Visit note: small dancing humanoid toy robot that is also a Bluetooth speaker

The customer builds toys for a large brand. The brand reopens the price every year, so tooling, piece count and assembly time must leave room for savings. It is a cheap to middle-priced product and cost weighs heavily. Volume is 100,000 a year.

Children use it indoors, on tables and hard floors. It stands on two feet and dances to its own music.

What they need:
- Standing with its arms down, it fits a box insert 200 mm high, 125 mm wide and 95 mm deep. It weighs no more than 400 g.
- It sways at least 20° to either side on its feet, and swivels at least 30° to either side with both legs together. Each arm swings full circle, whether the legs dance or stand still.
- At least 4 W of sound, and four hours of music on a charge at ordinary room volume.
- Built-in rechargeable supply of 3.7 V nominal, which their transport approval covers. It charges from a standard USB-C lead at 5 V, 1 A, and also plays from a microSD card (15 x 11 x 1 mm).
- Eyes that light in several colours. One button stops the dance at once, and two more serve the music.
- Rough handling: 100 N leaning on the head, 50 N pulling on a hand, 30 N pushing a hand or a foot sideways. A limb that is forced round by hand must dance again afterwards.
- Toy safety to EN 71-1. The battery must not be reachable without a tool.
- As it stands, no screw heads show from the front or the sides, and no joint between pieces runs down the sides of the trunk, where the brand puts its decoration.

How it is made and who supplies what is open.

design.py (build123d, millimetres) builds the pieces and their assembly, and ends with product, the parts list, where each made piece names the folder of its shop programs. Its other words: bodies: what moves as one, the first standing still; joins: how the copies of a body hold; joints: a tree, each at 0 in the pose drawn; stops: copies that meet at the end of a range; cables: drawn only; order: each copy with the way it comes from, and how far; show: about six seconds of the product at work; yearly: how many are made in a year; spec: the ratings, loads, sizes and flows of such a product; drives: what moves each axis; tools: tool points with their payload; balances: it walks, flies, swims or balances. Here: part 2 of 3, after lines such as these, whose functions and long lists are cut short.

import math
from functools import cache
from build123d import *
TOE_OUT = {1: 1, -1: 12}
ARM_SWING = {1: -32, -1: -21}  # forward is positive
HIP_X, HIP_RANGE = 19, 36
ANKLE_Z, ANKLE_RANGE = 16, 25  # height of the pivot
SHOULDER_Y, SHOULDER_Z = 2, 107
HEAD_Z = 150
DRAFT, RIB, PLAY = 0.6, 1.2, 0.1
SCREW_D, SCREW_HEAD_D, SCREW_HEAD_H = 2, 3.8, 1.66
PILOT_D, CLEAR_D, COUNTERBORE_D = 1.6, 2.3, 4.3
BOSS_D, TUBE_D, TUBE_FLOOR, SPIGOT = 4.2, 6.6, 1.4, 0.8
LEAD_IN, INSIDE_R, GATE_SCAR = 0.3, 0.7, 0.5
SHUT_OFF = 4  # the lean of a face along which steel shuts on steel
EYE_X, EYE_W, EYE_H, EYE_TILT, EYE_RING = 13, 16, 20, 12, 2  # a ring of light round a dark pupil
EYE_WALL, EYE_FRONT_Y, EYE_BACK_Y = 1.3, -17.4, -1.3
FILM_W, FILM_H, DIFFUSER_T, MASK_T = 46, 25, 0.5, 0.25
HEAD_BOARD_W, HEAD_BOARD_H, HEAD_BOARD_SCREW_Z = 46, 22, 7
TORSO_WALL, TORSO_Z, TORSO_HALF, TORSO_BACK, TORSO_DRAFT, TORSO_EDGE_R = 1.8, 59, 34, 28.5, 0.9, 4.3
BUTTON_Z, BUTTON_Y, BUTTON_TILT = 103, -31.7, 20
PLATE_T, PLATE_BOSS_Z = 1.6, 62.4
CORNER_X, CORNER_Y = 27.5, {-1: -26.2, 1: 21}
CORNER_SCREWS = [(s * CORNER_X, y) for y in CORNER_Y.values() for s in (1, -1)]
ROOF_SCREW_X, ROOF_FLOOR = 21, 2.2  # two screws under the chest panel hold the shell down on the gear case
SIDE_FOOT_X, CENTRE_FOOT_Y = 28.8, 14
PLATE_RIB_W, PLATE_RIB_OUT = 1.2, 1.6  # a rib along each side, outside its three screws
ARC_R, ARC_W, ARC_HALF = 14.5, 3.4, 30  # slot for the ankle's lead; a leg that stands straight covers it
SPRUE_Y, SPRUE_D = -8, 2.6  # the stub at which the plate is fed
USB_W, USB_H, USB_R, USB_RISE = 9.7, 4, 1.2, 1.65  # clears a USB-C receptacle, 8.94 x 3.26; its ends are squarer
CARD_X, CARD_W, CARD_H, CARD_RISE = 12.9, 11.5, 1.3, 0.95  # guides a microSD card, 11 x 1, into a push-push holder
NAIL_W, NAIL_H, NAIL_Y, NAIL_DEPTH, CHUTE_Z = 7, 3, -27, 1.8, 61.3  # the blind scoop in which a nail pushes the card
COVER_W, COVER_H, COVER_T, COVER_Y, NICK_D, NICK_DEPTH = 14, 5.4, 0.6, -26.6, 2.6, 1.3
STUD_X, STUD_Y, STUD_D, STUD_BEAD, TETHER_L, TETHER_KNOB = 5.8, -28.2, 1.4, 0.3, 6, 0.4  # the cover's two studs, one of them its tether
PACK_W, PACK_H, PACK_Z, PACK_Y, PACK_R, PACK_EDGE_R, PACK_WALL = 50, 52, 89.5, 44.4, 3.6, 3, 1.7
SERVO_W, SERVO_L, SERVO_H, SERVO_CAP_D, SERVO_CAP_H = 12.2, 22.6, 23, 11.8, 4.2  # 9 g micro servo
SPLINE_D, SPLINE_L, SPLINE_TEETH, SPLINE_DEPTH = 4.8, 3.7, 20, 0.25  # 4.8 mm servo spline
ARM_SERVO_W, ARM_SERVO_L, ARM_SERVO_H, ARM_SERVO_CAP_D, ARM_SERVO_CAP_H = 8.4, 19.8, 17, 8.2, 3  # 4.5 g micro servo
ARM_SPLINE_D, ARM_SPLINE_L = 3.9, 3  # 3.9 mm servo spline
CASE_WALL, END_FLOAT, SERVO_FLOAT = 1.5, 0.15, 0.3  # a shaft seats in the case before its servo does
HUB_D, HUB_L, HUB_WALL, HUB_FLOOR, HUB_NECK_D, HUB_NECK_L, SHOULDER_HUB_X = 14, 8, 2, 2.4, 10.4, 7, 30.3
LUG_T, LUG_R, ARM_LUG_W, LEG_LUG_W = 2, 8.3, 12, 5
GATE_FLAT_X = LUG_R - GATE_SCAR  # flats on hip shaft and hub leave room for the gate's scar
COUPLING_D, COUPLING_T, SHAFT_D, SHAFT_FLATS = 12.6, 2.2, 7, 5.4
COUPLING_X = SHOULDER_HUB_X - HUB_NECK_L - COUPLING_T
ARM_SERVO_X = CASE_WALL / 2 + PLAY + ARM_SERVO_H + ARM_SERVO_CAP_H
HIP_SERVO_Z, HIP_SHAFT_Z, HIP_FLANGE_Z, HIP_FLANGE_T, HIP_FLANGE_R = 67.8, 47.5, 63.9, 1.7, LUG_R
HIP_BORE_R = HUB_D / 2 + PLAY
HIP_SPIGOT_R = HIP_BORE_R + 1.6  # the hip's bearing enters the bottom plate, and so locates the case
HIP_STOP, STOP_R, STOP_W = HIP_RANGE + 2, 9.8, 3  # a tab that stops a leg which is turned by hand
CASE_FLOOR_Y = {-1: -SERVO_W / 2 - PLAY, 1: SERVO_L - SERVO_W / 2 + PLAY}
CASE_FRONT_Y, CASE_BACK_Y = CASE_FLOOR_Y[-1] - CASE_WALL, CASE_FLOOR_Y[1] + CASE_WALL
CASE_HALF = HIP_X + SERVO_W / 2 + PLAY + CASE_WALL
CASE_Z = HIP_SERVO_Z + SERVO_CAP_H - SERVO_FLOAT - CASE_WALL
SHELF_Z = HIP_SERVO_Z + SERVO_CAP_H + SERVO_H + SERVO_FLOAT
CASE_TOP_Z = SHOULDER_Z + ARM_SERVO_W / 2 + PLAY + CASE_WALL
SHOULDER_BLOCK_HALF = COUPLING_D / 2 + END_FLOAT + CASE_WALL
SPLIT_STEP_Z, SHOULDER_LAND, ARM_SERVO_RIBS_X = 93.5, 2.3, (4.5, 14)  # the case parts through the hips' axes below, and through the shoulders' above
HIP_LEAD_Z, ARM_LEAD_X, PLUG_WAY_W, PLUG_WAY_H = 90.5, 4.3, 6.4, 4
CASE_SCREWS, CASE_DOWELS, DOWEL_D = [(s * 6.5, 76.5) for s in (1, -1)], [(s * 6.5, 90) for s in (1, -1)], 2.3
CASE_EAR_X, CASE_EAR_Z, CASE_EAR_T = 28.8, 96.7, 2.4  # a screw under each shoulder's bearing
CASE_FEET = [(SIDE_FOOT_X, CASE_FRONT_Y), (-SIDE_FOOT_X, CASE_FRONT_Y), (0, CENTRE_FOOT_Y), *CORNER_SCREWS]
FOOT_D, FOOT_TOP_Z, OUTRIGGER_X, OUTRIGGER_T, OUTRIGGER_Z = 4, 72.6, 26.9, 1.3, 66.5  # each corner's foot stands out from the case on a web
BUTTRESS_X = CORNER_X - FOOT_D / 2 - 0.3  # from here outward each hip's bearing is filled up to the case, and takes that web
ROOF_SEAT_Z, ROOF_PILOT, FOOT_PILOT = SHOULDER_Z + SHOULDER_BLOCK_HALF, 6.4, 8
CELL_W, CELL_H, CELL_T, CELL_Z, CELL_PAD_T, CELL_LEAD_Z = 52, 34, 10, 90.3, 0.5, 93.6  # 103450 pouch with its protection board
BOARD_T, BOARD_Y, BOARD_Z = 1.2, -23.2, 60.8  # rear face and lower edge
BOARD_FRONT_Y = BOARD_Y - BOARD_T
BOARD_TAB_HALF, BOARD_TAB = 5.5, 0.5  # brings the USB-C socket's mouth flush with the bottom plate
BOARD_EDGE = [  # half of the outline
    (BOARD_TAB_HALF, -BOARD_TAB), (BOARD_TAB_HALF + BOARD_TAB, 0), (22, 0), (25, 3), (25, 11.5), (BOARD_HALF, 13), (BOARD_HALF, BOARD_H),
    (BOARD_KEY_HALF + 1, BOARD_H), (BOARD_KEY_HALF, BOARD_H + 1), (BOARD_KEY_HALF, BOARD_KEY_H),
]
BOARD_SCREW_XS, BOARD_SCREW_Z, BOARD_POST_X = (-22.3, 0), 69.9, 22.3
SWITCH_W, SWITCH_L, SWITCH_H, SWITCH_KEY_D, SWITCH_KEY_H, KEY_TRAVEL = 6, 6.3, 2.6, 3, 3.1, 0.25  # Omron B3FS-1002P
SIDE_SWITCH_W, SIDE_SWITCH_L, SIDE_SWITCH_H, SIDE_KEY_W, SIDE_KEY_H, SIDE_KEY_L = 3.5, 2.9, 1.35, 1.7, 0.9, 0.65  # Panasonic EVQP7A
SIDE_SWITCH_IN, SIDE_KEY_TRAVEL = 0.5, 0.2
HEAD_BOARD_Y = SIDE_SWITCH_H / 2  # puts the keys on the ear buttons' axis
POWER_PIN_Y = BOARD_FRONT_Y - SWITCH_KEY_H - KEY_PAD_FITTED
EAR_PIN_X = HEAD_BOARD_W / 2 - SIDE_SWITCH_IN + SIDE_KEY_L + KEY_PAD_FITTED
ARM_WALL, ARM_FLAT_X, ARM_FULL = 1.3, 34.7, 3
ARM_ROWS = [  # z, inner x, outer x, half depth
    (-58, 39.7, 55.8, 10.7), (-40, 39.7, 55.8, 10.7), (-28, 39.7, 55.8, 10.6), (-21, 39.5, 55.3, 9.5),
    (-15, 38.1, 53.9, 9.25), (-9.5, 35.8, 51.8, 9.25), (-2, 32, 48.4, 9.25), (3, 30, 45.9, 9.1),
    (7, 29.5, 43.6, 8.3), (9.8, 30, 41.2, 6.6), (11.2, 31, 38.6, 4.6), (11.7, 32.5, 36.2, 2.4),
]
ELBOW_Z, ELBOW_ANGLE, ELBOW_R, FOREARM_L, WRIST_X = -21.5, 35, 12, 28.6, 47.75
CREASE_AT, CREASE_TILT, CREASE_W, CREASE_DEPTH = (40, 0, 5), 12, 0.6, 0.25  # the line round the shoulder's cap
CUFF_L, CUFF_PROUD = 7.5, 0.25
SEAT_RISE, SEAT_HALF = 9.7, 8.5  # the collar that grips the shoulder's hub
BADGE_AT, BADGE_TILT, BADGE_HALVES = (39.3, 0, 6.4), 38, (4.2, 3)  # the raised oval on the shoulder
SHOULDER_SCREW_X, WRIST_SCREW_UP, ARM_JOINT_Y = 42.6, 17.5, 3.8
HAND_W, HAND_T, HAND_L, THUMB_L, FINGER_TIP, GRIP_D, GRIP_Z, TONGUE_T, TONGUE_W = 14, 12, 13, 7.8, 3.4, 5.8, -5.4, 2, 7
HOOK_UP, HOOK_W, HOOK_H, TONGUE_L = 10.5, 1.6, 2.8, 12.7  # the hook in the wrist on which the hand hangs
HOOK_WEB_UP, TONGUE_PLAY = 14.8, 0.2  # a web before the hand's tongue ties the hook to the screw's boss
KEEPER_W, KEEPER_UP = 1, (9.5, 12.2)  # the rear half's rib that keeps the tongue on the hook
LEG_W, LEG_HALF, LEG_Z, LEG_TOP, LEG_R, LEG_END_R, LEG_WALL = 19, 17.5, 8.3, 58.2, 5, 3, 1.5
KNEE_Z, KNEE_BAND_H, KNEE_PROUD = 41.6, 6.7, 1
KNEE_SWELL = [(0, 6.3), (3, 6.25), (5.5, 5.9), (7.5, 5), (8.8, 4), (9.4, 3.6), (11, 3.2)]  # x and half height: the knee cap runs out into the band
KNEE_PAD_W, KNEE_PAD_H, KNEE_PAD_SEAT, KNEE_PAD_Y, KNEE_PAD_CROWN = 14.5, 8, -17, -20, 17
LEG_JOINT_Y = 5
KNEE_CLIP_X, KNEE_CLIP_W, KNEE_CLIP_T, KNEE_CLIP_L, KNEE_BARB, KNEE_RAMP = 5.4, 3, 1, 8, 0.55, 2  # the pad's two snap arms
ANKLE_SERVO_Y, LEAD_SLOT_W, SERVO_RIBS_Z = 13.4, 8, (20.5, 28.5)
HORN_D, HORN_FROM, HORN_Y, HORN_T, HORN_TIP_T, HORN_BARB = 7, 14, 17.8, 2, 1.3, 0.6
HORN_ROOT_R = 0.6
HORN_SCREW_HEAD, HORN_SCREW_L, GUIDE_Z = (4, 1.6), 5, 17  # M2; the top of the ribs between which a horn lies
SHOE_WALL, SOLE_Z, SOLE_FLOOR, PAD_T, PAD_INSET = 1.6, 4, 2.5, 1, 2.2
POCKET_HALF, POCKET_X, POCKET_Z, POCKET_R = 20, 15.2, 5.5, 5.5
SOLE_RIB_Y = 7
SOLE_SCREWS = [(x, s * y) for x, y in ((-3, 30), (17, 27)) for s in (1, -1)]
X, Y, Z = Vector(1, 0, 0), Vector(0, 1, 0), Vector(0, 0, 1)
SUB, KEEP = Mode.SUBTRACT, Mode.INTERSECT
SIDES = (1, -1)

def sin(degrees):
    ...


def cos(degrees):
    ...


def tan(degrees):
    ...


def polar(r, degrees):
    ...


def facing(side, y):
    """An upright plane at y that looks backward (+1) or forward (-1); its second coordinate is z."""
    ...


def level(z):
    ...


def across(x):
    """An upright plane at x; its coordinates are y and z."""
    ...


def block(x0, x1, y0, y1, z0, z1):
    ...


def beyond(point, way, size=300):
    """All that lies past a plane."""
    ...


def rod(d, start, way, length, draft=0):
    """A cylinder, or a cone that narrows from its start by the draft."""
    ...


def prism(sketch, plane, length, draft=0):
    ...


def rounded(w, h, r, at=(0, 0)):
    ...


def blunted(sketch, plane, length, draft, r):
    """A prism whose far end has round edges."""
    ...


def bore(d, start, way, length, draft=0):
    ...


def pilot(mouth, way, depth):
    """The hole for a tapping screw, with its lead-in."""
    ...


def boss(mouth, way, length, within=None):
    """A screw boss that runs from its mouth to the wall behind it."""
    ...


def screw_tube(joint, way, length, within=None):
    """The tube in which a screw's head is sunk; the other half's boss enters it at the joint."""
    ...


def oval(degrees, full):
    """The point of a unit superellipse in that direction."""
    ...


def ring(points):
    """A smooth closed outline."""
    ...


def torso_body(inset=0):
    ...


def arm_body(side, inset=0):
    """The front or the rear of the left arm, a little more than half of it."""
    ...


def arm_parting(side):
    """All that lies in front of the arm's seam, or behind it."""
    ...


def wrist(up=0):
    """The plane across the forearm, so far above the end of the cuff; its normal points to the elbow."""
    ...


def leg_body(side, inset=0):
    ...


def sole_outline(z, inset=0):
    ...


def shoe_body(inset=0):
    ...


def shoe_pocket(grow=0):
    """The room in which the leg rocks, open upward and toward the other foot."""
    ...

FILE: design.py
def make_bottom_plate():
    top = TORSO_Z + PLATE_T
    outline = torso_body(TORSO_WALL + 0.15) - beyond((0, 0, PLATE_BOSS_Z), Z)
    with BuildPart() as plate:
        add(outline - beyond((0, 0, top), Z))
        for x, y in CASE_FEET:
            add(rod(TUBE_D, (x, y, top - 0.5), Z, 5, DRAFT) & outline)
        add(rod(SPRUE_D, (0, SPRUE_Y, top), Z, PLATE_BOSS_Z - top, 1.5))
        for s in SIDES:  # it stiffens the edge that centres the shell
            with BuildSketch(level(top - 0.5)):
                with BuildLine(mode=Mode.PRIVATE):
                    way = ThreePointArc(*[(s * (x + PLATE_RIB_OUT), y) for x, y in (CORNER_SCREWS[0], CASE_FEET[0], CORNER_SCREWS[2])])
                SlotArc(way, PLATE_RIB_W)
            extrude(amount=PLATE_BOSS_Z - top + 0.5, dir=Z, taper=DRAFT)
        slot_y = BOARD_FRONT_Y - CARD_RISE - CARD_H / 2  # a chute up to the holder's mouth, and a hood over the scoop
        add(block(CARD_X - CARD_W / 2 - 1, CARD_X + CARD_W / 2 + 1, slot_y, slot_y - 1, top, CHUTE_Z))
        add(block(CARD_X - NAIL_W / 2 - 1, CARD_X + NAIL_W / 2 + 1, slot_y - 0.4, COVER_Y - COVER_H / 2 - NICK_D / 2 - 0.6, top, TORSO_Z + NAIL_DEPTH + 1))
        for s in SIDES:
            bore(2 * HIP_SPIGOT_R + PLAY, (s * HIP_X, 0, TORSO_Z), Z, PLATE_T)
            bore(2 * (HIP_SPIGOT_R + LEAD_IN) + PLAY, (s * HIP_X, 0, top), -Z, LEAD_IN, 45)
            with BuildSketch(level(TORSO_Z)):
                with BuildLine(mode=Mode.PRIVATE):
                    way = ThreePointArc(*[(s * (HIP_X + ARC_R * sin(t)), -ARC_R * cos(t)) for t in (-ARC_HALF, 0, ARC_HALF)])
                SlotArc(way, ARC_W)
            extrude(amount=PLATE_T, dir=Z, mode=SUB)
            bore(1.6, (s * HIP_X, -LEG_HALF - 1.6, TORSO_Z), Z, 0.3, 20)  # mark for the leg's middle position
        for x, y in CASE_FEET:
            bore(COUNTERBORE_D, (x, y, TORSO_Z), Z, PLATE_BOSS_Z - TUBE_FLOOR - TORSO_Z)
            bore(CLEAR_D, (x, y, TORSO_Z), Z, 5)
        with BuildSketch(level(TORSO_Z)):
            with Locations((0, BOARD_FRONT_Y - USB_RISE)):
                RectangleRounded(USB_W, USB_H, USB_R)
            with Locations((CARD_X, BOARD_FRONT_Y - CARD_RISE)):
                RectangleRounded(CARD_W, CARD_H, 0.3)
            with Locations(*[(CARD_X + s * STUD_X, STUD_Y) for s in SIDES]):
                Circle(STUD_D / 2)
        extrude(amount=PLATE_T, mode=SUB)
        add(prism(rounded(NAIL_W, NAIL_H, 0.5, (CARD_X, NAIL_Y)), level(TORSO_Z), NAIL_DEPTH), mode=SUB)
        seat = rounded(2 * (BOARD_TAB_HALF + BOARD_TAB), BOARD_T + 4 * PLAY, 0, (0, BOARD_Y - BOARD_T / 2))
        add(prism(seat, level(BOARD_Z - BOARD_TAB - 2 * PLAY), 2), mode=SUB)  # for the board's tab
        add(prism(rounded(COVER_W, COVER_H, 0.8, (CARD_X, COVER_Y)), level(TORSO_Z), COVER_T), mode=SUB)
        bore(NICK_D, (CARD_X, COVER_Y - COVER_H / 2, TORSO_Z), Z, NICK_DEPTH)  # the nail nick runs on under the cover
    return plate.part


def make_card_cover():
    with BuildPart() as cover:
        with BuildSketch():
            RectangleRounded(COVER_W - 0.3, COVER_H - 0.3, 0.7)
        extrude(amount=COVER_T)
        for s in SIDES:  # each stud's bead snaps behind the plate; the outer one runs on as a tether with a knob
            r, bead, knob = STUD_D / 2 - PLAY / 2, STUD_D / 2 + STUD_BEAD, STUD_D / 2 + TETHER_KNOB
            edge = [(0, COVER_T), (r, COVER_T), (r, PLATE_T), (bead, PLATE_T + 0.1), (bead, PLATE_T + 0.3), (r, PLATE_T + 1.1)]
            if s > 0:
                edge += [(r, PLATE_T + TETHER_L), (knob, PLATE_T + TETHER_L), (knob, PLATE_T + TETHER_L + 0.4), (r - 0.2, PLATE_T + TETHER_L + 1.6)]
            with BuildSketch(Plane((s * STUD_X, STUD_Y - COVER_Y, 0), x_dir=X, z_dir=-Y)):
                Polygon(*edge, (0, edge[-1][1]), align=None)
            revolve(axis=Axis((s * STUD_X, STUD_Y - COVER_Y, 0), Z))
    return cover.part


# ================================================================ gear case
def case_body(inset=0):
    """The outside of both halves, with a block for each shoulder; it narrows backward by the draft."""
    inner, outer, half = ARM_SERVO_X - ARM_SERVO_CAP_H + PLAY, SHOULDER_HUB_X - PLAY, SHOULDER_BLOCK_HALF
    outlines = [(-CASE_HALF, CASE_HALF, CASE_Z, CASE_TOP_Z), *[(s * inner, s * outer, SHOULDER_Z - half, SHOULDER_Z + half) for s in SIDES]]
    boxes = [prism(rounded(abs(x1 - x0) - 2 * inset, z1 - z0 - 2 * inset, 0, ((x0 + x1) / 2, (z0 + z1) / 2)),
                   facing(1, CASE_FRONT_Y + inset), CASE_BACK_Y - CASE_FRONT_Y - 2 * inset, DRAFT) for x0, x1, z0, z1 in outlines]
    return boxes[0] + boxes[1:]


def case_parting(side):
    """All that lies in front of the case's stepped split, or behind it."""
    step = SPLIT_STEP_Z - side * PLAY / 2
    return block(-60, 60, 0, side * 60, 0, step) + block(-60, 60, SHOULDER_Y, side * 60, step, 200)


def about_hip(s, edge):
    """A solid of revolution about a hip's axis, from its radii and heights."""
    outline = [(0, edge[0][1]), *edge, (0, edge[-1][1])]
    return Solid.revolve(Face(Wire.make_polygon([(s * HIP_X + r, 0, z) for r, z in outline])), 360, Axis((s * HIP_X, 0, 0), Z))


def hip_bearing(s, inset=0):
    """The outside of a hip's bearing: a tube from the bottom plate up to the case, which swells round the shaft's flange."""
    r, swell, foot = HIP_SPIGOT_R - inset, HIP_FLANGE_R + PLAY + CASE_WALL - inset, TORSO_Z + PLAY - inset
    low, high = PLATE_BOSS_Z + PLAY + inset, HIP_FLANGE_Z + HIP_FLANGE_T + CASE_WALL - inset
    return about_hip(s, [(r - LEAD_IN, foot), (r, foot + LEAD_IN), (r, low), (swell, low + PLAY), (swell, high), (r, high + PLAY), (r, CASE_Z + CASE_WALL / 2)])


def hip_bore(s):
    low, high = HIP_FLANGE_Z - END_FLOAT, HIP_FLANGE_Z + HIP_FLANGE_T + PLAY / 2
    groove = [(HIP_BORE_R, low), (HIP_FLANGE_R + PLAY, low + PLAY / 2), (HIP_FLANGE_R + PLAY, high - PLAY / 2), (HIP_BORE_R, high)]
    return about_hip(s, [(HIP_BORE_R, TORSO_Z - 10), *groove, (HIP_BORE_R, CASE_Z - 0.3)])


def hip_servo_way(s):
    """In the case's bottom, for the cap of a hip's servo."""
    return prism(rounded(SERVO_W, 15.8, SERVO_W / 2 - PLAY, (s * HIP_X, 1.8)), level(CASE_Z - 0.4), CASE_WALL + 0.6)


def hip_windows(s):
    """In the back of a hip's bearing: for the stop tab, and for the lobe on the servo's cap."""
    half = STOP_R * sin(HIP_STOP + math.degrees(math.asin(STOP_W / 2 / STOP_R)))
    return [block(s * HIP_X - half, s * HIP_X + half, 0, 12, HIP_FLANGE_Z - PLAY, HIP_FLANGE_Z + HIP_FLANGE_T + PLAY / 2),
            block(s * HIP_X - 3, s * HIP_X + 3, 0, 9.7, HIP_SERVO_Z - 0.4, CASE_Z + 0.5)]


def hip_lead_way(s):
    """Passes the hip servo's plug, and leads its wires out to the side."""
    return block(s * (HIP_X - PLUG_WAY_W / 2), s * (CASE_HALF + 1), CASE_FLOOR_Y[1] - 1.2, CASE_BACK_Y + 1, HIP_LEAD_Z - PLUG_WAY_H / 2, HIP_LEAD_Z + PLUG_WAY_H / 2)


def case_room(side, floor, x0, x1, z0, z1):
    """A room that has those sizes at its floor, and widens toward the split."""
    depth = abs(floor) + SHOULDER_Y
    grow = 2 * depth * tan(DRAFT)
    outline = rounded(abs(x1 - x0) + grow, z1 - z0 + grow, INSIDE_R + grow / 2 + PLAY, (-side * (x0 + x1) / 2, (z0 + z1) / 2))
    return blunted(outline, facing(side, floor - side * depth), depth, DRAFT, INSIDE_R)


def over_feet(side):
    """All that lies above the feet, whose tops fall away from the half's parting line."""
    return [beyond((0, CASE_FRONT_Y if side < 0 else 0, FOOT_TOP_Z), (0, way * tan(DRAFT), 1)) for way in SIDES]


def buttress(side, s):
    """Round in the rear half; in the front half it is square, and carries the side foot."""
    low, high, outer = PLATE_BOSS_Z + 2 * PLAY, FOOT_TOP_Z - PLATE_BOSS_Z + 1, SIDE_FOOT_X + 0.4
    if side > 0:
        return rod(2 * (HIP_FLANGE_R + PLAY + CASE_WALL), (s * HIP_X, 0, low), Z, high, -DRAFT)
    return prism(rounded(outer - BUTTRESS_X, -2 * CASE_FRONT_Y, 0, (s * (outer + BUTTRESS_X) / 2, 0)), level(low), high, -DRAFT)


def outrigger(side, s):
    """A buttress on the hip's bearing, a web from there to the corner, and the bosses for the bottom plate's screws."""
    high, root, corner = FOOT_TOP_Z - PLATE_BOSS_Z + 1, side * (HIP_BORE_R - 2), CORNER_Y[side]
    with BuildPart() as arm:
        add(buttress(side, s))
        add(beyond((s * BUTTRESS_X, 0, 0), X * s), mode=KEEP)
        add(prism(rounded(OUTRIGGER_T, abs(corner - root), 0, (s * OUTRIGGER_X, (corner + root) / 2)), level(OUTRIGGER_Z), high, -DRAFT))
        add([rod(FOOT_D, (x, y, PLATE_BOSS_Z), Z, high, -DRAFT) for x, y in CASE_FEET if s * x > 0 and side * y > 0])
        add(over_feet(side), mode=SUB)
    return arm.part


def case_half(side):
    """Floor and walls, with a half of each of the four bearings."""
    floor, inner, low, shelf = CASE_FLOOR_Y[side], HIP_X - SERVO_W / 2 - PLAY, CASE_Z + CASE_WALL, SHELF_Z + CASE_WALL
    servo_end, servo_half, chamber = ARM_SERVO_X - ARM_SERVO_CAP_H + PLAY, ARM_SERVO_W / 2 + PLAY, COUPLING_D / 2 + END_FLOAT
    bearing = COUPLING_X + COUPLING_T + END_FLOAT
    rooms = [(-inner + CASE_WALL, inner - CASE_WALL, low, SHELF_Z)]
    for s in SIDES:
        rooms += [(s * inner, s * (CASE_HALF - CASE_WALL), low, SHELF_Z), (s * CASE_WALL / 2, s * servo_end, shelf, SHOULDER_Z + servo_half),
                  (s * (servo_end + CASE_WALL), s * (bearing - PLAY), shelf + 1, SHOULDER_Z + chamber),
                  (s * (servo_end + CASE_WALL + 0.2), s * (CASE_HALF - CASE_WALL), shelf, SHOULDER_Z - chamber - 0.6),
                  (s * (bearing + SHOULDER_LAND), s * (SHOULDER_HUB_X - SHOULDER_LAND - 2 * PLAY), SHOULDER_Z - chamber, SHOULDER_Z + chamber)]
    with BuildPart() as half:
        add([case_body(), *map(hip_bearing, SIDES), *[outrigger(side, s) for s in SIDES]])
        for s in SIDES:  # the ear for the screw under the shoulder
            ear = rounded(BOSS_D + 1, BOSS_D + 1, 0.5, (s * (CASE_EAR_X - 0.4), CASE_EAR_Z + 0.4))
            add(prism(ear, facing(1, CASE_FRONT_Y), SHOULDER_Y + CASE_EAR_T - CASE_FRONT_Y, DRAFT))
        add([case_room(side, floor, *room) for room in rooms], mode=SUB)
        for s in SIDES:
            for x in ARM_SERVO_RIBS_X:  # the shoulder's servo lies on two ribs
                rib = rounded(1, SHOULDER_Z - servo_half - shelf + 0.3, 0, (s * x, (SHOULDER_Z - servo_half + shelf - 0.7) / 2))
                add(prism(rib, facing(side, 0), abs(floor) + 0.5, -DRAFT))
            add([hip_bore(s), hip_servo_way(s)], mode=SUB)
            bore(HUB_NECK_D + 2 * PLAY, (s * SHOULDER_HUB_X, SHOULDER_Y, SHOULDER_Z), -X * s, HUB_NECK_L + 1, DRAFT)
            add(prism(rounded(10.6, ARM_SERVO_W, ARM_SERVO_W / 2 - PLAY, (SHOULDER_Y + 1.1, SHOULDER_Z)), across(s * (servo_end + CASE_WALL / 2) - 1.5), 3), mode=SUB)
            bore(HUB_NECK_D + 2 * (PLAY + 2 * LEAD_IN), (s * SHOULDER_HUB_X, SHOULDER_Y, SHOULDER_Z), -X * s, 2 * LEAD_IN + PLAY, 45)
        add(case_parting(side), mode=KEEP)
    return half.part


def cross_pilot(mouth, way, depth, reach):
    """A pilot hole across the case's draw, carried so far out of its mouth."""
    return rod(PILOT_D + PLAY / 2 + 2 * reach * tan(DRAFT), mouth - way * reach, way, depth + reach, DRAFT)


def foot_pilots(side, reach=LEAD_IN):
    return [cross_pilot(Vector(x, y, PLATE_BOSS_Z), Z, FOOT_PILOT, reach) for x, y in CASE_FEET if side * y > 0]


def roof_pilots(reach=LEAD_IN):
    return [cross_pilot(Vector(s * ROOF_SCREW_X, CASE_FRONT_Y, ROOF_SEAT_Z), -Z, ROOF_PILOT, reach) for s in SIDES]


def make_case_front():
    depth, floor = CELL_T + CELL_PAD_T, CASE_FLOOR_Y[-1]
    with BuildPart() as case:
        add(case_half(-1))
        # the cell's pocket, with a notch for its lead
        pocket = rounded(CELL_W + 0.6 + 2 * CASE_WALL, CELL_H + 0.6 + 2 * CASE_WALL, 2, (0, CELL_Z))
        add([prism(pocket, facing(-1, CASE_FRONT_Y), depth, DRAFT), prism(pocket, facing(1, CASE_FRONT_Y), CASE_WALL - PLAY)])
        add(blunted(rounded(CELL_W + 0.8, CELL_H + 0.8, INSIDE_R + 2 * PLAY, (0, CELL_Z)), facing(1, CASE_FRONT_Y - depth), depth, DRAFT, INSIDE_R), mode=SUB)
        add(prism(rounded(6, 8, 0, (CELL_W / 2 + 1, CELL_LEAD_Z)), facing(1, CASE_FRONT_Y - depth), depth - 2, DRAFT), mode=SUB)
        for x in BOARD_SCREW_XS:
            mouth = Vector(x, BOARD_Y, BOARD_SCREW_Z)
            boss(mouth, Y, floor - BOARD_Y - PLAY)
            pilot(mouth, Y, 13)
        for x, z, w, h in ((BOARD_POST_X, BOARD_SCREW_Z + 0.5, 1.8, 4), (0, CELL_Z + CELL_H / 2 + 1.2, 6, 1.8)):  # posts back the board at the card and at the button
            add(prism(rounded(w, h, 0, (x, z)), facing(-1, floor - PLAY), floor - PLAY - BOARD_Y, DRAFT))
        for s in SIDES:
            seat = Vector(s * ROOF_SCREW_X, CASE_FRONT_Y, ROOF_SEAT_Z)
            add(rod(BOSS_D, seat, -Z, ROOF_PILOT + 0.8) - beyond(seat, (0, tan(DRAFT), 1)))
            pilot(Vector(s * CASE_EAR_X, SHOULDER_Y, CASE_EAR_Z), -Y, SHOULDER_Y - floor)
            stop = rounded(RIB, ARM_SERVO_W - 3, 0, (s * ARM_SERVO_RIBS_X[0], SHOULDER_Z))  # before the shoulder's servo
            add(prism(stop, facing(1, floor), SHOULDER_Y - ARM_SERVO_W / 2 - PLAY - floor, DRAFT))
        for x, z in CASE_SCREWS:
            boss(Vector(x, SHOULDER_Y, z), -Y, SHOULDER_Y - floor)
            pilot(Vector(x, SHOULDER_Y, z), -Y, SHOULDER_Y - floor)
        for x, z in CASE_DOWELS:
            add(rod(3.6, (x, SHOULDER_Y, z), -Y, SHOULDER_Y - floor, -DRAFT))
            add(rod(DOWEL_D, (x, SHOULDER_Y, z), Y, 2, 2))
        add([*foot_pilots(-1), *roof_pilots()], mode=SUB)
    return case.part


def arm_servo_cap(inset=0):
    """The swelling on the case's back that takes the ends of the shoulders' servos."""
    end, half = SHOULDER_Y + ARM_SERVO_L - ARM_SERVO_W / 2 + PLAY + CASE_WALL, ARM_SERVO_X - ARM_SERVO_CAP_H + PLAY + RIB
    return block(inset - half, half - inset, CASE_FLOOR_Y[1], end - inset, SHOULDER_Z - ARM_SERVO_W / 2 - PLAY - RIB + inset, CASE_TOP_Z - 0.4 - inset)


def centre_foot(inset=0):
    outline = rounded(BOSS_D + 0.3 - 2 * inset, CASE_Z + 0.9 - PLATE_BOSS_Z - 2 * inset, 0, (0, (CASE_Z + 0.62 + PLATE_BOSS_Z) / 2))
    return prism(outline, facing(1, 0), CENTRE_FOOT_Y + BOSS_D / 2 if not inset else CENTRE_FOOT_Y - BOSS_D / 2, DRAFT)


def make_case_rear():
    floor, half, end = CASE_FLOOR_Y[1], ARM_SERVO_W / 2 + PLAY / 2, SHOULDER_Y + ARM_SERVO_L - ARM_SERVO_W / 2 + PLAY
    with BuildPart() as case:
        add([case_half(1), arm_servo_cap(), centre_foot()])
        add(centre_foot(RIB), mode=SUB)
        for s in SIDES:
            seat = case_room(1, end, s * (CASE_WALL + PLAY) / 2, s * (ARM_SERVO_X - ARM_SERVO_CAP_H + PLAY / 2), SHOULDER_Z - half, SHOULDER_Z + half)
            add(seat & beyond((0, floor - 1, 0), Y), mode=SUB)
            add(prism(rounded(PLUG_WAY_H, PLUG_WAY_W, 1, (s * ARM_LEAD_X, SHOULDER_Z)), facing(1, floor), 4), mode=SUB)  # passes the shoulder servo's plug
            add([hip_lead_way(s), *hip_windows(s)], mode=SUB)
            bore(CLEAR_D, (s * CASE_EAR_X, SHOULDER_Y, CASE_EAR_Z), Y, CASE_EAR_T)
        for x, z in CASE_SCREWS:
            add(rod(BOSS_D + 0.4, (x, SHOULDER_Y, z), Y, floor - SHOULDER_Y, -DRAFT))
            bore(CLEAR_D, (x, CASE_BACK_Y, z), -Y, 20, -DRAFT)
        for x, z in CASE_DOWELS:
            add(rod(BOSS_D + 0.4, (x, SHOULDER_Y, z), Y, floor - SHOULDER_Y, -DRAFT))
            bore(DOWEL_D + PLAY, (x, SHOULDER_Y, z), Y, floor - SHOULDER_Y, DRAFT)
        add(foot_pilots(1), mode=SUB)
    return case.part


# ================================================================ shafts, hubs and horns
def flatted(grow=0):
    with BuildSketch() as outline:
        Circle(SHAFT_D / 2 + grow)
        Rectangle(2 * SHAFT_D, SHAFT_FLATS + 2 * grow, mode=KEEP)
    return outline.sketch


def servo_spline(d):
    return Face(Wire.make_polygon([polar(d / 2 - SPLINE_DEPTH * (k % 2), 180 * k / SPLINE_TEETH) for k in range(2 * SPLINE_TEETH)]))


def spline_socket(d, mouth, way, depth):
    """The socket for a servo's spline, with its lead-in."""
    add(prism(servo_spline(d + 0.04), Plane(mouth, x_dir=X, z_dir=way), depth), mode=SUB)
    bore(d + 2 * LEAD_IN, mouth, way, 2 * LEAD_IN, 45)


def lugs(width, z):
    with BuildSketch() as outline:
        Circle(LUG_R)
        Rectangle(3 * LUG_R, width, mode=KEEP)
    return prism(outline.sketch, level(z), LUG_T)


def make_hip_shaft():
    # One piece from the leg to the servo. Its flange, shut in the case's bearing, carries the body and keeps the leg on
    r, top, floor = HUB_D / 2, HIP_SERVO_Z - SERVO_FLOAT, HIP_SERVO_Z - SPLINE_L - SERVO_FLOAT
    low, high = HIP_FLANGE_Z, HIP_FLANGE_Z + HIP_FLANGE_T
    with BuildPart() as shaft:
        with BuildSketch(Plane.XZ):
            flange = [(r, low), (HIP_FLANGE_R, low + PLAY / 2), (HIP_FLANGE_R, high - PLAY / 2), (r, high)]
            Polygon((0, HIP_SHAFT_Z), (r, HIP_SHAFT_Z), *flange, (r, top - LEAD_IN), (r - LEAD_IN, top), (0, top), align=None)
        revolve(axis=Axis.Z)
        add(lugs(LEG_LUG_W, HIP_SHAFT_Z))
        add(block(-STOP_W / 2, STOP_W / 2, r, STOP_R, low + PLAY, high - PLAY) & rod(2 * STOP_R, (0, 0, low), Z, HIP_FLANGE_T))
        bore(HUB_D - 2 * HUB_WALL, (0, 0, HIP_SHAFT_Z), Z, floor - HUB_WALL - HIP_SHAFT_Z, DRAFT)
        bore(HUB_D - 2 * (HUB_WALL + LEAD_IN), (0, 0, floor - HUB_WALL), Z, 0.5, 83)  # the hollow ends in a shallow cone
        add(rod(HUB_D - 3, (0, 0, top), -Z, top - floor, DRAFT) - rod(SPLINE_D + 3, (0, 0, top), -Z, top - floor, -DRAFT), mode=SUB)
        spline_socket(SPLINE_D, (0, 0, top), -Z, top - floor)
        add([beyond((s * GATE_FLAT_X, 0, 0), X * s) for s in SIDES], mode=SUB)
    return shaft.part


def make_joint_hub():
    # The shoulder's hub: its neck runs in the case, and its lugs lie in the arm; z = 0 is the face between them
    with BuildPart() as hub:
        add(rod(HUB_D, (0, 0, -HUB_L), Z, HUB_L, DRAFT))
        add(lugs(ARM_LUG_W, -HUB_L))
        add(rod(HUB_NECK_D, (0, 0, 0), Z, HUB_NECK_L, DRAFT))
        chamfer(hub.edges().group_by(Axis.Z)[-1], LEAD_IN)
        add(prism(flatted(), Plane((0, 0, HUB_NECK_L), x_dir=X, z_dir=-Z), HUB_NECK_L, DRAFT), mode=SUB)
        bore(HUB_D - 2 * HUB_WALL, (0, 0, -HUB_L), Z, HUB_L - HUB_FLOOR, DRAFT)
        bore(CLEAR_D, (0, 0, 0), -Z, HUB_FLOOR)
        add(beyond((GATE_FLAT_X, 0, -HUB_L), (1, 0, tan(DRAFT))), mode=SUB)
    return hub.part


def make_shoulder_coupling():
    # It sits on the servo's spline, shut in the case; the hub's screw draws the hub onto its tapered flats, so that they have no lash
    end = COUPLING_T + HUB_NECK_L
    with BuildPart() as coupling:
        add(prism(flatted(-0.01), level(COUPLING_T), HUB_NECK_L, DRAFT))
        chamfer(coupling.edges().group_by(Axis.Z)[-1], LEAD_IN)
        add(rod(COUPLING_D, (0, 0, 0), Z, COUPLING_T))
        spline_socket(ARM_SPLINE_D, (0, 0, 0), Z, ARM_SERVO_X + ARM_SPLINE_L + END_FLOAT - COUPLING_X)
        pilot(Vector(0, 0, end), -Z, HUB_NECK_L)
    return coupling.part

def make_ankle_horn():
    # z runs along the ankle's axis, from the lever's outer face into the leg. The lever's barb snaps under the shoe's floor with about 15 N
    length, drop, catch = HORN_Y + HORN_T - HORN_FROM, ANKLE_Z - SOLE_FLOOR, ANKLE_Z - SOLE_Z + PLAY / 2
    with BuildPart() as horn:
        add(rod(HORN_D, (0, 0, 0), Z, length))
        chamfer(horn.edges().group_by(Axis.Z)[-1], LEAD_IN)
        with BuildSketch(Plane.XZ):
            barb = [(drop, HORN_T - PLAY), (catch + 0.3, HORN_T + HORN_BARB), (catch, HORN_T + HORN_BARB), (catch, HORN_T)]
            Polygon((0, 0), (HORN_D / 2, 0), (catch, HORN_T - HORN_TIP_T), (drop, HORN_T - HORN_TIP_T), *barb, (0, HORN_T), align=None)
        extrude(amount=HORN_D / 2 - 0.02, both=True)
        with BuildSketch(Plane.XZ, mode=Mode.PRIVATE) as root:  # the fillet between hub and lever
            with Locations((HORN_D / 2 + HORN_ROOT_R, HORN_T + HORN_ROOT_R)):
                Rectangle(HORN_ROOT_R + PLAY, HORN_ROOT_R + PLAY, align=Align.MAX)
                Circle(HORN_ROOT_R, mode=SUB)
        add(Solid.revolve(root.sketch.face(), 360, Axis.Z) & block(0, HORN_D, 0.02 - HORN_D / 2, HORN_D / 2 - 0.02, 0, length))
        for s in SIDES:  # lead-in for the shoe's ribs
            add(beyond((drop - 0.5, s * HORN_D / 2, 0), (1, s, 0), 8), mode=SUB)
        spline_socket(SPLINE_D, (0, 0, length), -Z, SPLINE_L + ANKLE_SERVO_Y - HORN_FROM)
        bore(COUNTERBORE_D, (0, 0, 0), Z, HORN_SCREW_HEAD[1])
        bore(CLEAR_D, (0, 0, 0), Z, length)
    return horn.part


# ================================================================ arms
ARM_JOINTS = [Vector(SHOULDER_SCREW_X, ARM_JOINT_Y, 0), wrist(WRIST_SCREW_UP).origin + Y * ARM_JOINT_Y]


def hub_seat_in_arm(side):
    """Half of the bore for the shoulder's hub, and of the slot for its lugs."""
    end = SHOULDER_HUB_X + HUB_L + PLAY
    slab = lambda width, depth: prism(rounded(width, 2 * HUB_D, 0, (-side * (end - width / 2), 0)), facing(side, 0), depth, DRAFT)
    return [slab(2 * HUB_L, HUB_D) & rod(HUB_D + PLAY, (0, 0, 0), X, 2 * end),
            slab(LUG_T + 2 * PLAY, (ARM_LUG_W + PLAY) / 2) & rod(2 * (LUG_R + PLAY), (0, 0, 0), X, 2 * end)]


def past_flat(side, inset=0):
    return beyond((ARM_FLAT_X + inset, 0, 0), (-1, side * tan(DRAFT), 0))


def in_wrist(back, up):
    return wrist(up).from_local_coords((0, back, 0))


def wrist_rib(side, corners, width):
    """A rib in the middle of the wrist, which thickens from its tip toward that half's wall by the draft."""
    tip = min(corners, key=lambda p: side * p.Y)
    rib = Solid.extrude(Face(Wire.make_polygon([p - X * width for p in corners])), X * 2 * width)
    return rib & prism(rounded(width, 30, 0, (-side * WRIST_X, tip.Z)), facing(side, tip.Y - side * PLAY), 20, -DRAFT)


def wrist_hook():
    """It passes through the eye of the hand's tongue, and its web runs up into the screw's boss."""
    tip, web = TONGUE_T / 2, -TONGUE_T / 2 - TONGUE_PLAY
    edge = [in_wrist(tip, HOOK_UP - HOOK_H), in_wrist(tip, HOOK_UP), in_wrist(web, HOOK_UP), in_wrist(web, HOOK_WEB_UP)]
    return wrist_rib(-1, [*edge, edge[-1] - Y * 14, edge[0] - Y * 14 - Z * 0.3], HOOK_W - PLAY / 2)


def wrist_keeper():
    """It stands behind the tongue's end when the arm is closed."""
    low, high = (in_wrist(TONGUE_T / 2 + TONGUE_PLAY, up) for up in KEEPER_UP)
    return wrist_rib(1, [low, high, high + Y * 12 - Z * 0.3, low + wrist().y_dir * 12], KEEPER_W)


@cache
def arm_half(side):
    """The front or the rear of the left arm; the origin is on the shoulder's axis, in the robot's middle."""
    skin, within = arm_body(side), arm_body(side, ARM_WALL / 2)
    seat_x = SHOULDER_HUB_X + HUB_L + RIB
    seat = prism(Face(Wire([Edge.make_ellipse(SEAT_RISE - PLAY, SEAT_HALF).rotate(Axis.Z, 90)])), across(ARM_FLAT_X - 1), seat_x - ARM_FLAT_X)
    with BuildPart() as half:
        add(skin)
        add(arm_body(side, -CUFF_PROUD) - beyond(wrist(CUFF_L).origin, wrist().z_dir))
        badge = prism(Face(Wire([Edge.make_ellipse(*BADGE_HALVES)])), Plane(BADGE_AT, x_dir=Y, z_dir=(sin(BADGE_TILT), 0, cos(BADGE_TILT))), 8)
        add((Pos(0.2, 0, 0.25) * skin) & badge)
        crease = Plane(CREASE_AT, x_dir=Y, z_dir=(sin(CREASE_TILT), 0, cos(CREASE_TILT)))
        add(prism(rounded(40, 40, 0), crease, CREASE_W) - arm_body(side, CREASE_DEPTH), mode=SUB)
        add(arm_body(side, ARM_WALL), mode=SUB)
        add(seat)
        add(prism(rounded(2 * (seat_x - ARM_FLAT_X), 2 * SEAT_RISE, 0, (-side * ARM_FLAT_X, 0)), facing(side, 0), 10, -DRAFT) & within)
        add([past_flat(side), beyond(wrist().origin, -wrist().z_dir), arm_parting(-side)], mode=SUB)
        for joint in ARM_JOINTS:
            if side > 0:
                screw_tube(joint, Y, 15, within)
            else:
                boss(joint, -Y, 18, within)
                pilot(joint, -Y, 10)
        add((wrist_keeper() if side > 0 else wrist_hook()) & within)
        add(hub_seat_in_arm(side), mode=SUB)
    return half.part


def make_left_arm_front():
    return arm_half(-1)


def make_left_arm_rear():
    return arm_half(1)


def make_right_arm_front():
    with BuildPart() as half:
        add(arm_half(-1).mirror(Plane.YZ))
    return half.part


def make_right_arm_rear():
    with BuildPart() as half:
        add(arm_half(1).mirror(Plane.YZ))
    return half.part


def make_hand():
    # The origin is the end of the cuff, x points outward and z to the elbow
    w, tip = HAND_W / 2, -1.6
    with BuildPart() as hand:
        with BuildSketch(Plane.XZ) as claw:
            r = GRIP_D / 2
            with BuildLine():
                thumb = [(-r, GRIP_Z), (-r, -THUMB_L), (-w, -THUMB_L), (-w, 0)]
                fingers = [(w, 0), (w, -HAND_L), (tip, -HAND_L), (tip, FINGER_TIP - HAND_L), (r, FINGER_TIP - HAND_L), (r, GRIP_Z)]
                Polyline(*thumb, *fingers)
                ThreePointArc((r, GRIP_Z), (0, GRIP_Z + r), (-r, GRIP_Z))
            make_face()
            fillet([v for v in claw.vertices() if v.Y < -THUMB_L + 0.1 and v.X > 0], 2)
            fillet([v for v in claw.vertices() if v.Y < -THUMB_L + 0.1 and v.X < 0], 1.2)
        extrude(amount=HAND_T / 2, dir=-Y, taper=DRAFT)
        chamfer(hand.faces().sort_by(Axis.Y)[0].edges(), 0.5)
        _, x0, x1, half = ARM_ROWS[0]
        a, b = (x1 - x0) / 2 - ARM_WALL - PLAY, half * cos(ELBOW_ANGLE) - ARM_WALL - PLAY
        cuff = ring([Vector(a * u, b * v) for u, v in (oval(t, ARM_FULL) for t in range(0, 360, 15))])
        add(prism(Face(cuff), level(-1), 3) & prism(rounded(2 * HAND_W, 2.1, 0, (0, 0.45)), facing(-1, 0), HAND_T, DRAFT))  # the plug that fills the cuff
        mirror(about=Plane.XZ)
        with BuildSketch(Plane.XZ):  # the tongue, whose eye hangs on the wrist's hook
            with Locations((0, 1)):
                RectangleRounded(TONGUE_W, TONGUE_L - 1, 0.9, align=(Align.CENTER, Align.MIN))
            with Locations((0, HOOK_UP + PLAY / 2)):
                Rectangle(HOOK_W + 2 * PLAY, HOOK_H + 2.1, align=(Align.CENTER, Align.MAX), mode=SUB)
        extrude(amount=TONGUE_T / 2, both=True)
    return hand.part


# ================================================================ legs and feet
LEG_JOINT = Vector(0, LEG_JOINT_Y, KNEE_Z)


def knee_pad_outline(grow=0):
    return Face(ring([Vector((KNEE_PAD_W / 2 + grow) * u, KNEE_Z + (KNEE_PAD_H / 2 + grow) * v) for u, v in (oval(t, 3.6) for t in range(0, 360, 12))]))


def hub_seat_in_leg():
    return [rod(HUB_D + PLAY, (0, 0, HIP_SHAFT_Z - PLAY), Z, 20),
            block(-LUG_R - PLAY, LUG_R + PLAY, -(LEG_LUG_W + PLAY) / 2, (LEG_LUG_W + PLAY) / 2, HIP_SHAFT_Z - PLAY, HIP_SHAFT_Z + LUG_T + PLAY)]


def knee_swell():
    arcs = [Edge.make_spline([Vector(x, KNEE_Z + s * h) for x, h in [*[(-x, h) for x, h in KNEE_SWELL[:0:-1]], *KNEE_SWELL]]) for s in SIDES]
    return Face(Wire([*arcs, *[Edge.make_line(arcs[0] @ end, arcs[1] @ end) for end in (0, 1)]]))


def knee_clip_ways():
    """In the pad's seat, with room for its arms to bend inward."""
    return [block(s * (KNEE_CLIP_X - KNEE_CLIP_T - KNEE_BARB), s * (KNEE_CLIP_X + PLAY), KNEE_PAD_SEAT - 1, KNEE_PAD_SEAT + 2,
                  KNEE_Z - KNEE_CLIP_W / 2 - 2 * PLAY, KNEE_Z + KNEE_CLIP_W / 2 + 2 * PLAY) for s in SIDES]


def lead_slot():
    front = LEG_WALL + 0.3 - LEG_HALF
    edge = [(LEAD_SLOT_W / 2, front), (LEAD_SLOT_W / 2 - front * tan(SHUT_OFF), 0)]
    with BuildSketch() as outline:
        Polygon(*edge, *[(-x, y) for x, y in edge[::-1]], align=None)
        fillet(outline.vertices().group_by(Axis.Y)[0], 2)
    return prism(outline.sketch, level(LEG_TOP - 3), 20)


def leg_half(side):
    within, half = leg_body(side, LEG_WALL / 2), SERVO_W / 2 + PLAY / 2
    servo_end = ANKLE_SERVO_Y - SERVO_CAP_H - SERVO_H if side < 0 else ANKLE_SERVO_Y - SERVO_CAP_H
    servo_top = ANKLE_Z - SERVO_W / 2 + SERVO_L + PLAY
    rib = lambda w, h, x, z: prism(rounded(w, h, 0, (x, z)), facing(side, 0), LEG_HALF, -DRAFT) & within
    with BuildPart() as shell:
        add(leg_body(side))
        add(leg_body(side, -KNEE_PROUD) & prism(rounded(30, KNEE_BAND_H + 0.2, 0, (0, KNEE_Z)), facing(side, 0), 25, DRAFT))
        if side < 0:
            add(leg_body(side, -KNEE_PROUD) & prism(knee_swell(), facing(side, LEG_R - LEG_HALF), 10))
        add(leg_body(side, LEG_WALL), mode=SUB)
        for z in SERVO_RIBS_Z:  # ribs that hold the servo
            reach = abs(servo_end) if side < 0 or z > ANKLE_Z + 10 else ANKLE_SERVO_Y
            add(rib(LEG_W, 1, 0, z) - prism(rounded(2 * half + 0.2, 6, 0, (0, z)), facing(side, 0), reach + END_FLOAT, 0.5))
        for s in SIDES:
            add(rib(5, 1, s * (half + 0.5), servo_top + 0.6))
            add(rib(3, LUG_T + 2.4, s * (HUB_D / 2 + 0.8), HIP_SHAFT_Z + LUG_T / 2))
            add(rib(5, 1, s * HUB_D / 2, HIP_SHAFT_Z + LUG_T + 0.9))  # with the leg's top, it holds the shaft against tilting
        if side < 0:
            screw_tube(LEG_JOINT, -Y, LEG_HALF + LEG_JOINT_Y)
            for s in SIDES:  # the ribs behind which the knee pad's barbs catch
                catch = rounded(4, LEG_WALL, 0, (s * (KNEE_CLIP_X + 1.8 * PLAY + 2), KNEE_Z))
                add(prism(catch, facing(-1, KNEE_PAD_SEAT + KNEE_CLIP_L - 1.5 * PLAY), KNEE_CLIP_L, -DRAFT) & within)
            add([prism(knee_pad_outline(PLAY), facing(-1, KNEE_PAD_SEAT), 5), lead_slot(), *knee_clip_ways()], mode=SUB)
            nick = rounded(3, 2 * (GATE_SCAR + PLAY), 0.3, (0, KNEE_Z + KNEE_PAD_H / 2))  # above the pad's top, for its gate's scar
            add(prism(nick, facing(-1, KNEE_PAD_SEAT), 5), mode=SUB)
            add(block(-0.25, 0.25, -LEG_HALF - 1, -LEG_HALF + 0.25, LEG_TOP - 3, LEG_TOP + 1), mode=SUB)  # mark for the middle position
        else:
            boss(LEG_JOINT, Y, LEG_HALF - LEG_JOINT_Y - 1)
            pilot(LEG_JOINT, Y, LEG_HALF - LEG_JOINT_Y - LEG_WALL)
        add(hub_seat_in_leg(), mode=SUB)
        bore(HORN_D + 2 * PLAY, (0, side * ANKLE_SERVO_Y, ANKLE_Z), Y * side, 10)
        bore(HORN_D + 2 * (PLAY + LEAD_IN), (0, side * LEG_HALF, ANKLE_Z), -Y * side, LEAD_IN + PLAY, 45)
    return shell.part


def make_leg_front():
    return leg_half(-1)


def make_leg_rear():
    return leg_half(1)


def make_knee_pad():
    # Its two arms bend 0.45, a strain of 1.1%, and snap home with about 3 N; the square barbs keep it from a child's nails
    with BuildPart() as pad:
        add(prism(knee_pad_outline(), facing(-1, KNEE_PAD_SEAT), 4))
        with BuildSketch(level(KNEE_Z), mode=Mode.PRIVATE) as crown:
            with Locations((0, KNEE_PAD_Y + KNEE_PAD_CROWN)):
                Circle(KNEE_PAD_CROWN)
                Rectangle(40, 20, align=(Align.CENTER, Align.MIN), mode=SUB)
        add(Solid.revolve(crown.sketch.face(), 360, Axis((0, KNEE_PAD_Y + KNEE_PAD_CROWN, KNEE_Z), X)), mode=KEEP)
        bore(KNEE_PAD_H - 2.4, (0, KNEE_PAD_SEAT, KNEE_Z), -Y, 1.3, 20)
        outer, inner, catch = KNEE_CLIP_X, KNEE_CLIP_X - KNEE_CLIP_T, KNEE_CLIP_L
        edge = [(outer, -0.5), (outer, catch), (outer + KNEE_BARB, catch), (outer + KNEE_BARB, catch + 0.4),
                (outer - PLAY, catch + KNEE_RAMP), (inner + PLAY / 2, catch + KNEE_RAMP), (inner - PLAY / 2, -0.5)]
        for s in SIDES:
            with BuildSketch(mode=Mode.PRIVATE) as clip:
                Polygon(*[(s * x, KNEE_PAD_SEAT + y) for x, y in edge[::s]], align=None)
            add(prism(clip.sketch_local, level(KNEE_Z - KNEE_CLIP_W), 2 * KNEE_CLIP_W)
                & prism(rounded(KNEE_PAD_W, KNEE_CLIP_W, 0, (0, KNEE_Z)), facing(1, KNEE_PAD_SEAT - 0.5), 2 * KNEE_CLIP_L, DRAFT))
    return pad.part


def horn_slots():
    return [block(-(HORN_D + PLAY) / 2, (HORN_D + PLAY) / 2, s * (HORN_Y - PLAY / 2), s * (POCKET_HALF - PLAY), 0, POCKET_Z + PLAY) for s in SIDES]


def make_shoe():
    within = shoe_body(SHOE_WALL / 2)
    with BuildPart() as shoe:
        add(shoe_body())
        add(shoe_body(SHOE_WALL) - shoe_pocket(POCKET_Z - SOLE_Z + PLAY), mode=SUB)
        add(shoe_pocket(), mode=SUB)
        for end in SIDES:  # each horn's lever slides down between two ribs
            for s in SIDES:
                guide = rounded(1.4, 3, 0, (s * ((HORN_D + PLAY) / 2 + 0.72), end * (HORN_Y + 1.8)))
                add(prism(guide, level(POCKET_Z - 0.5), GUIDE_Z - POCKET_Z + 0.5, 0.5))
        add(horn_slots(), mode=SUB)
        for x, y in SOLE_SCREWS:
            boss(Vector(x, y, SOLE_Z + 0.2), Z, 20, within)
            pilot(Vector(x, y, SOLE_Z + 0.2), Z, 10.5)
    return shoe.part


def make_sole():
    with BuildPart() as sole:
        add(Solid.make_loft([sole_outline(z, inset) for z, inset in ((PAD_T / 2, 0.8), (PAD_T / 2 + 0.8, 0.05), (SOLE_Z, 0))], ruled=True))
        lip = prism(Face(sole_outline(0, SHOE_WALL + 0.25)), level(SOLE_Z - 0.5), 1.5)
        add(lip - block(-30, POCKET_X + 2.2, -POCKET_HALF - 2.4, POCKET_HALF + 2.4, SOLE_Z, 10))
        add(prism(Face(sole_outline(0, SHOE_WALL + 1.25)), level(SOLE_FLOOR), 5), mode=SUB)
        add(prism(Face(sole_outline(0, PAD_INSET - 0.2)), level(0), PAD_T), mode=SUB)
        for s in SIDES:  # ribs under the shoe's floor, and sockets for the horns
            add(block(-11.5, POCKET_X, s * SOLE_RIB_Y, s * (SOLE_RIB_Y + RIB), SOLE_FLOOR, SOLE_Z))
            barb, back = HORN_Y - HORN_BARB - PLAY, HORN_Y + HORN_TIP_T + PLAY  # the socket's wall backs the lever, so that its barb can't let go
            add(block(-HORN_D / 2 - RIB, HORN_D / 2 + RIB, s * (barb - RIB), s * (back + RIB), SOLE_FLOOR, SOLE_Z))
            add(block(-(HORN_D + PLAY) / 2, (HORN_D + PLAY) / 2, s * barb, s * back, SOLE_FLOOR, 10), mode=SUB)
            add(block(-1.4, 1.4, s * barb, s * back, SOLE_FLOOR - GATE_SCAR, SOLE_FLOOR), mode=SUB)  # clears the horn's gate scar
        for x, y in SOLE_SCREWS:
            add(rod(TUBE_D, (x, y, SOLE_FLOOR), Z, SOLE_Z + 0.2 - SOLE_FLOOR))
            bore(COUNTERBORE_D, (x, y, 0), Z, SOLE_Z + 0.2 - TUBE_FLOOR)
            bore(CLEAR_D, (x, y, 0), Z, 6)
    return sole.part


def make_sole_pad():
    with BuildPart() as pad:
        extrude(Face(sole_outline(0, PAD_INSET)), PAD_T, dir=Z)
    return pad.part


# ================================================================ boards and bought parts
def board_outline():
    return [*BOARD_EDGE, *[(-x, y) for x, y in BOARD_EDGE[::-1]]]


BOARD_HOLES = [(x, BOARD_SCREW_Z - BOARD_Z) for x in BOARD_SCREW_XS]
HEAD_BOARD_HOLES = [(0, s * HEAD_BOARD_SCREW_Z) for s in SIDES]
BOARD_HOLE_D = 2.2


def make_main_board():
    with BuildPart() as board:
        with BuildSketch():
            Polygon(*board_outline(), align=None)
            with Locations(*BOARD_HOLES):
                Circle(BOARD_HOLE_D / 2, mode=SUB)
        extrude(amount=BOARD_T)
    return board.part


def make_head_board():
    with BuildPart() as board:
        with BuildSketch():
            Rectangle(HEAD_BOARD_W, HEAD_BOARD_H)
            with Locations(*HEAD_BOARD_HOLES):
                Circle(BOARD_HOLE_D / 2, mode=SUB)
        extrude(amount=BOARD_T)
    return board.part


def make_servo_case(w=SERVO_W, length=SERVO_L, h=SERVO_H, cap_d=SERVO_CAP_D, cap_h=SERVO_CAP_H, spline_d=SPLINE_D):
    # z = 0 is the face from which the spline stands; the body reaches toward +x
    with BuildPart() as case:
        with Locations((length / 2 - w / 2, 0, -cap_h - h / 2)):
            Box(length, w, h)
        fillet(case.edges(), 1)
        with BuildSketch(level(-cap_h - 1)):
            Circle(cap_d / 2)
            with Locations((cap_d / 2 + PLAY, 0)):
                Circle(0.22 * w)
        extrude(amount=cap_h + 1)
        bore(spline_d - 0.7, (0, 0, 0), -Z, 4.05)
    return case.part


def make_servo_output(d=SPLINE_D, length=SPLINE_L, tapped=True):
    with BuildPart() as output:
        extrude(servo_spline(d), length, dir=Z)
        add(rod(d - 0.8, (0, 0, 0), -Z, 4))
        if tapped:
            bore(SCREW_D, (0, 0, length), -Z, 5)
    return output.part


def make_arm_servo():
    return make_servo_case(ARM_SERVO_W, ARM_SERVO_L, ARM_SERVO_H, ARM_SERVO_CAP_D, ARM_SERVO_CAP_H, ARM_SPLINE_D)


def make_arm_servo_output():
    return make_servo_output(ARM_SPLINE_D, ARM_SPLINE_L, tapped=False)


def make_cell():
    with BuildPart() as cell:
        Box(CELL_W, CELL_T, CELL_H)
        fillet(cell.edges().filter_by(Axis.X), 2.5)
    return cell.part


def make_cell_pad():
    with BuildPart() as pad:
        with BuildSketch():
            RectangleRounded(CELL_W - 8, CELL_H - 7, 2)
        extrude(amount=CELL_PAD_T)
    return pad.part


def make_power_switch():
    with BuildPart() as switch:
        Box(SWITCH_W, SWITCH_L, SWITCH_H, align=(Align.CENTER, Align.CENTER, Align.MIN))
        bore(SWITCH_KEY_D + PLAY, (0, 0, SWITCH_H), -Z, 1.5 + KEY_TRAVEL)
    return switch.part


def make_power_switch_key():
    with BuildPart() as key:
        add(rod(SWITCH_KEY_D, (0, 0, SWITCH_H - 1.5), Z, 1.5 + SWITCH_KEY_H - SWITCH_H))
    return key.part


def make_ear_switch():
    # It is pushed along -x; x = 0 is the board's edge
    with BuildPart() as switch:
        with Locations((-SIDE_SWITCH_IN, 0, 0)):
            Box(SIDE_SWITCH_L, SIDE_SWITCH_W, SIDE_SWITCH_H, align=(Align.MAX, Align.CENTER, Align.MIN))
        with Locations((-SIDE_SWITCH_IN, 0, SIDE_SWITCH_H / 2)):
            Box(1 + SIDE_KEY_TRAVEL, SIDE_KEY_W + PLAY, SIDE_KEY_H + PLAY, align=(Align.MAX, Align.CENTER, Align.CENTER), mode=SUB)
    return switch.part


def make_ear_switch_key():
    with BuildPart() as key:
        with Locations((SIDE_KEY_L - SIDE_SWITCH_IN, 0, SIDE_SWITCH_H / 2)):
            Box(1 + SIDE_KEY_L, SIDE_KEY_W, SIDE_KEY_H, align=(Align.MAX, Align.CENTER, Align.CENTER))
    return key.part


def make_screw(length, point=1.6, tip=0.2, head=(SCREW_HEAD_D, SCREW_HEAD_H)):
    """A pan-head screw with a cross recess."""
    r, h = head[0] / 2, head[1]
    with BuildPart() as screw:
        with BuildSketch(Plane.XZ):
            Polygon((0, -length), (tip, -length), (SCREW_D / 2, point - length), (SCREW_D / 2, 0), (r, 0), (r, h - 0.7), (r - 0.6, h), (0, h), align=None)
        revolve(axis=Axis.Z)
        with BuildSketch(level(h - 0.9)):
            Rectangle(2, 0.5)
            Rectangle(0.5, 2)
        extrude(amount=1, mode=SUB)
    return screw.part


# ================================================================ places
NAME = {1: "left", -1: "right"}
COPY = {1: 1, -1: 2}
HEAD = Pos(0, 0, HEAD_Z)


def place(origin, z_dir, x_dir=None):
    return Plane(origin, x_dir=x_dir, z_dir=z_dir).location


def driven(point, way):
    """A screw whose head bears at the point and whose shank goes that way."""
    return place(point, -Vector(way))


def leg(s):
    return Pos(s * HIP_X, 0, 0) * Rot(0, 0, s * TOE_OUT[s])


def foot(s):
    return leg(s) * Rot(0, 0, 90 - 90 * s)


def arm(s):
    return Pos(0, SHOULDER_Y, SHOULDER_Z) * Rot(-ARM_SWING[s], 0, 0)


def ear_at(s):
    return HEAD * Rot(0, 90 - 90 * s, 0)


def pupil_at(s):
    face = EYE_FRONT_Y - DIFFUSER_T - (MASK_T if s < 0 else 0)
    return HEAD * place((s * EYE_X, face, 0), -Y * s, X * s) * Rot(0, 0, EYE_TILT)


def flip(point, s):
    return Vector(s * point.X, point.Y, point.Z)


def point_on(where, point):
    return [round(v, 3) for v in (where * Pos(point)).position]


def way_on(where, way):
    return [round(v, 4) for v in (where * Pos(way)).position - where.position]


PACK_FLOOR_Y = PACK_Y - PACK_WALL
KEY_PAD_PLACES = [*[HEAD * place((s * EAR_PIN_X, 0, 0), -X * s) for s in SIDES], place((0, POWER_PIN_Y, BUTTON_Z), Y)]
SWITCH_PLACE = place((0, BOARD_FRONT_Y, BUTTON_Z), -Y, X)
EAR_SWITCH_PLACES = [HEAD * place((s * HEAD_BOARD_W / 2, HEAD_BOARD_Y, 0), -Y, X * s) for s in SIDES]
PLATE_SEAT_Z = PLATE_BOSS_Z - TUBE_FLOOR
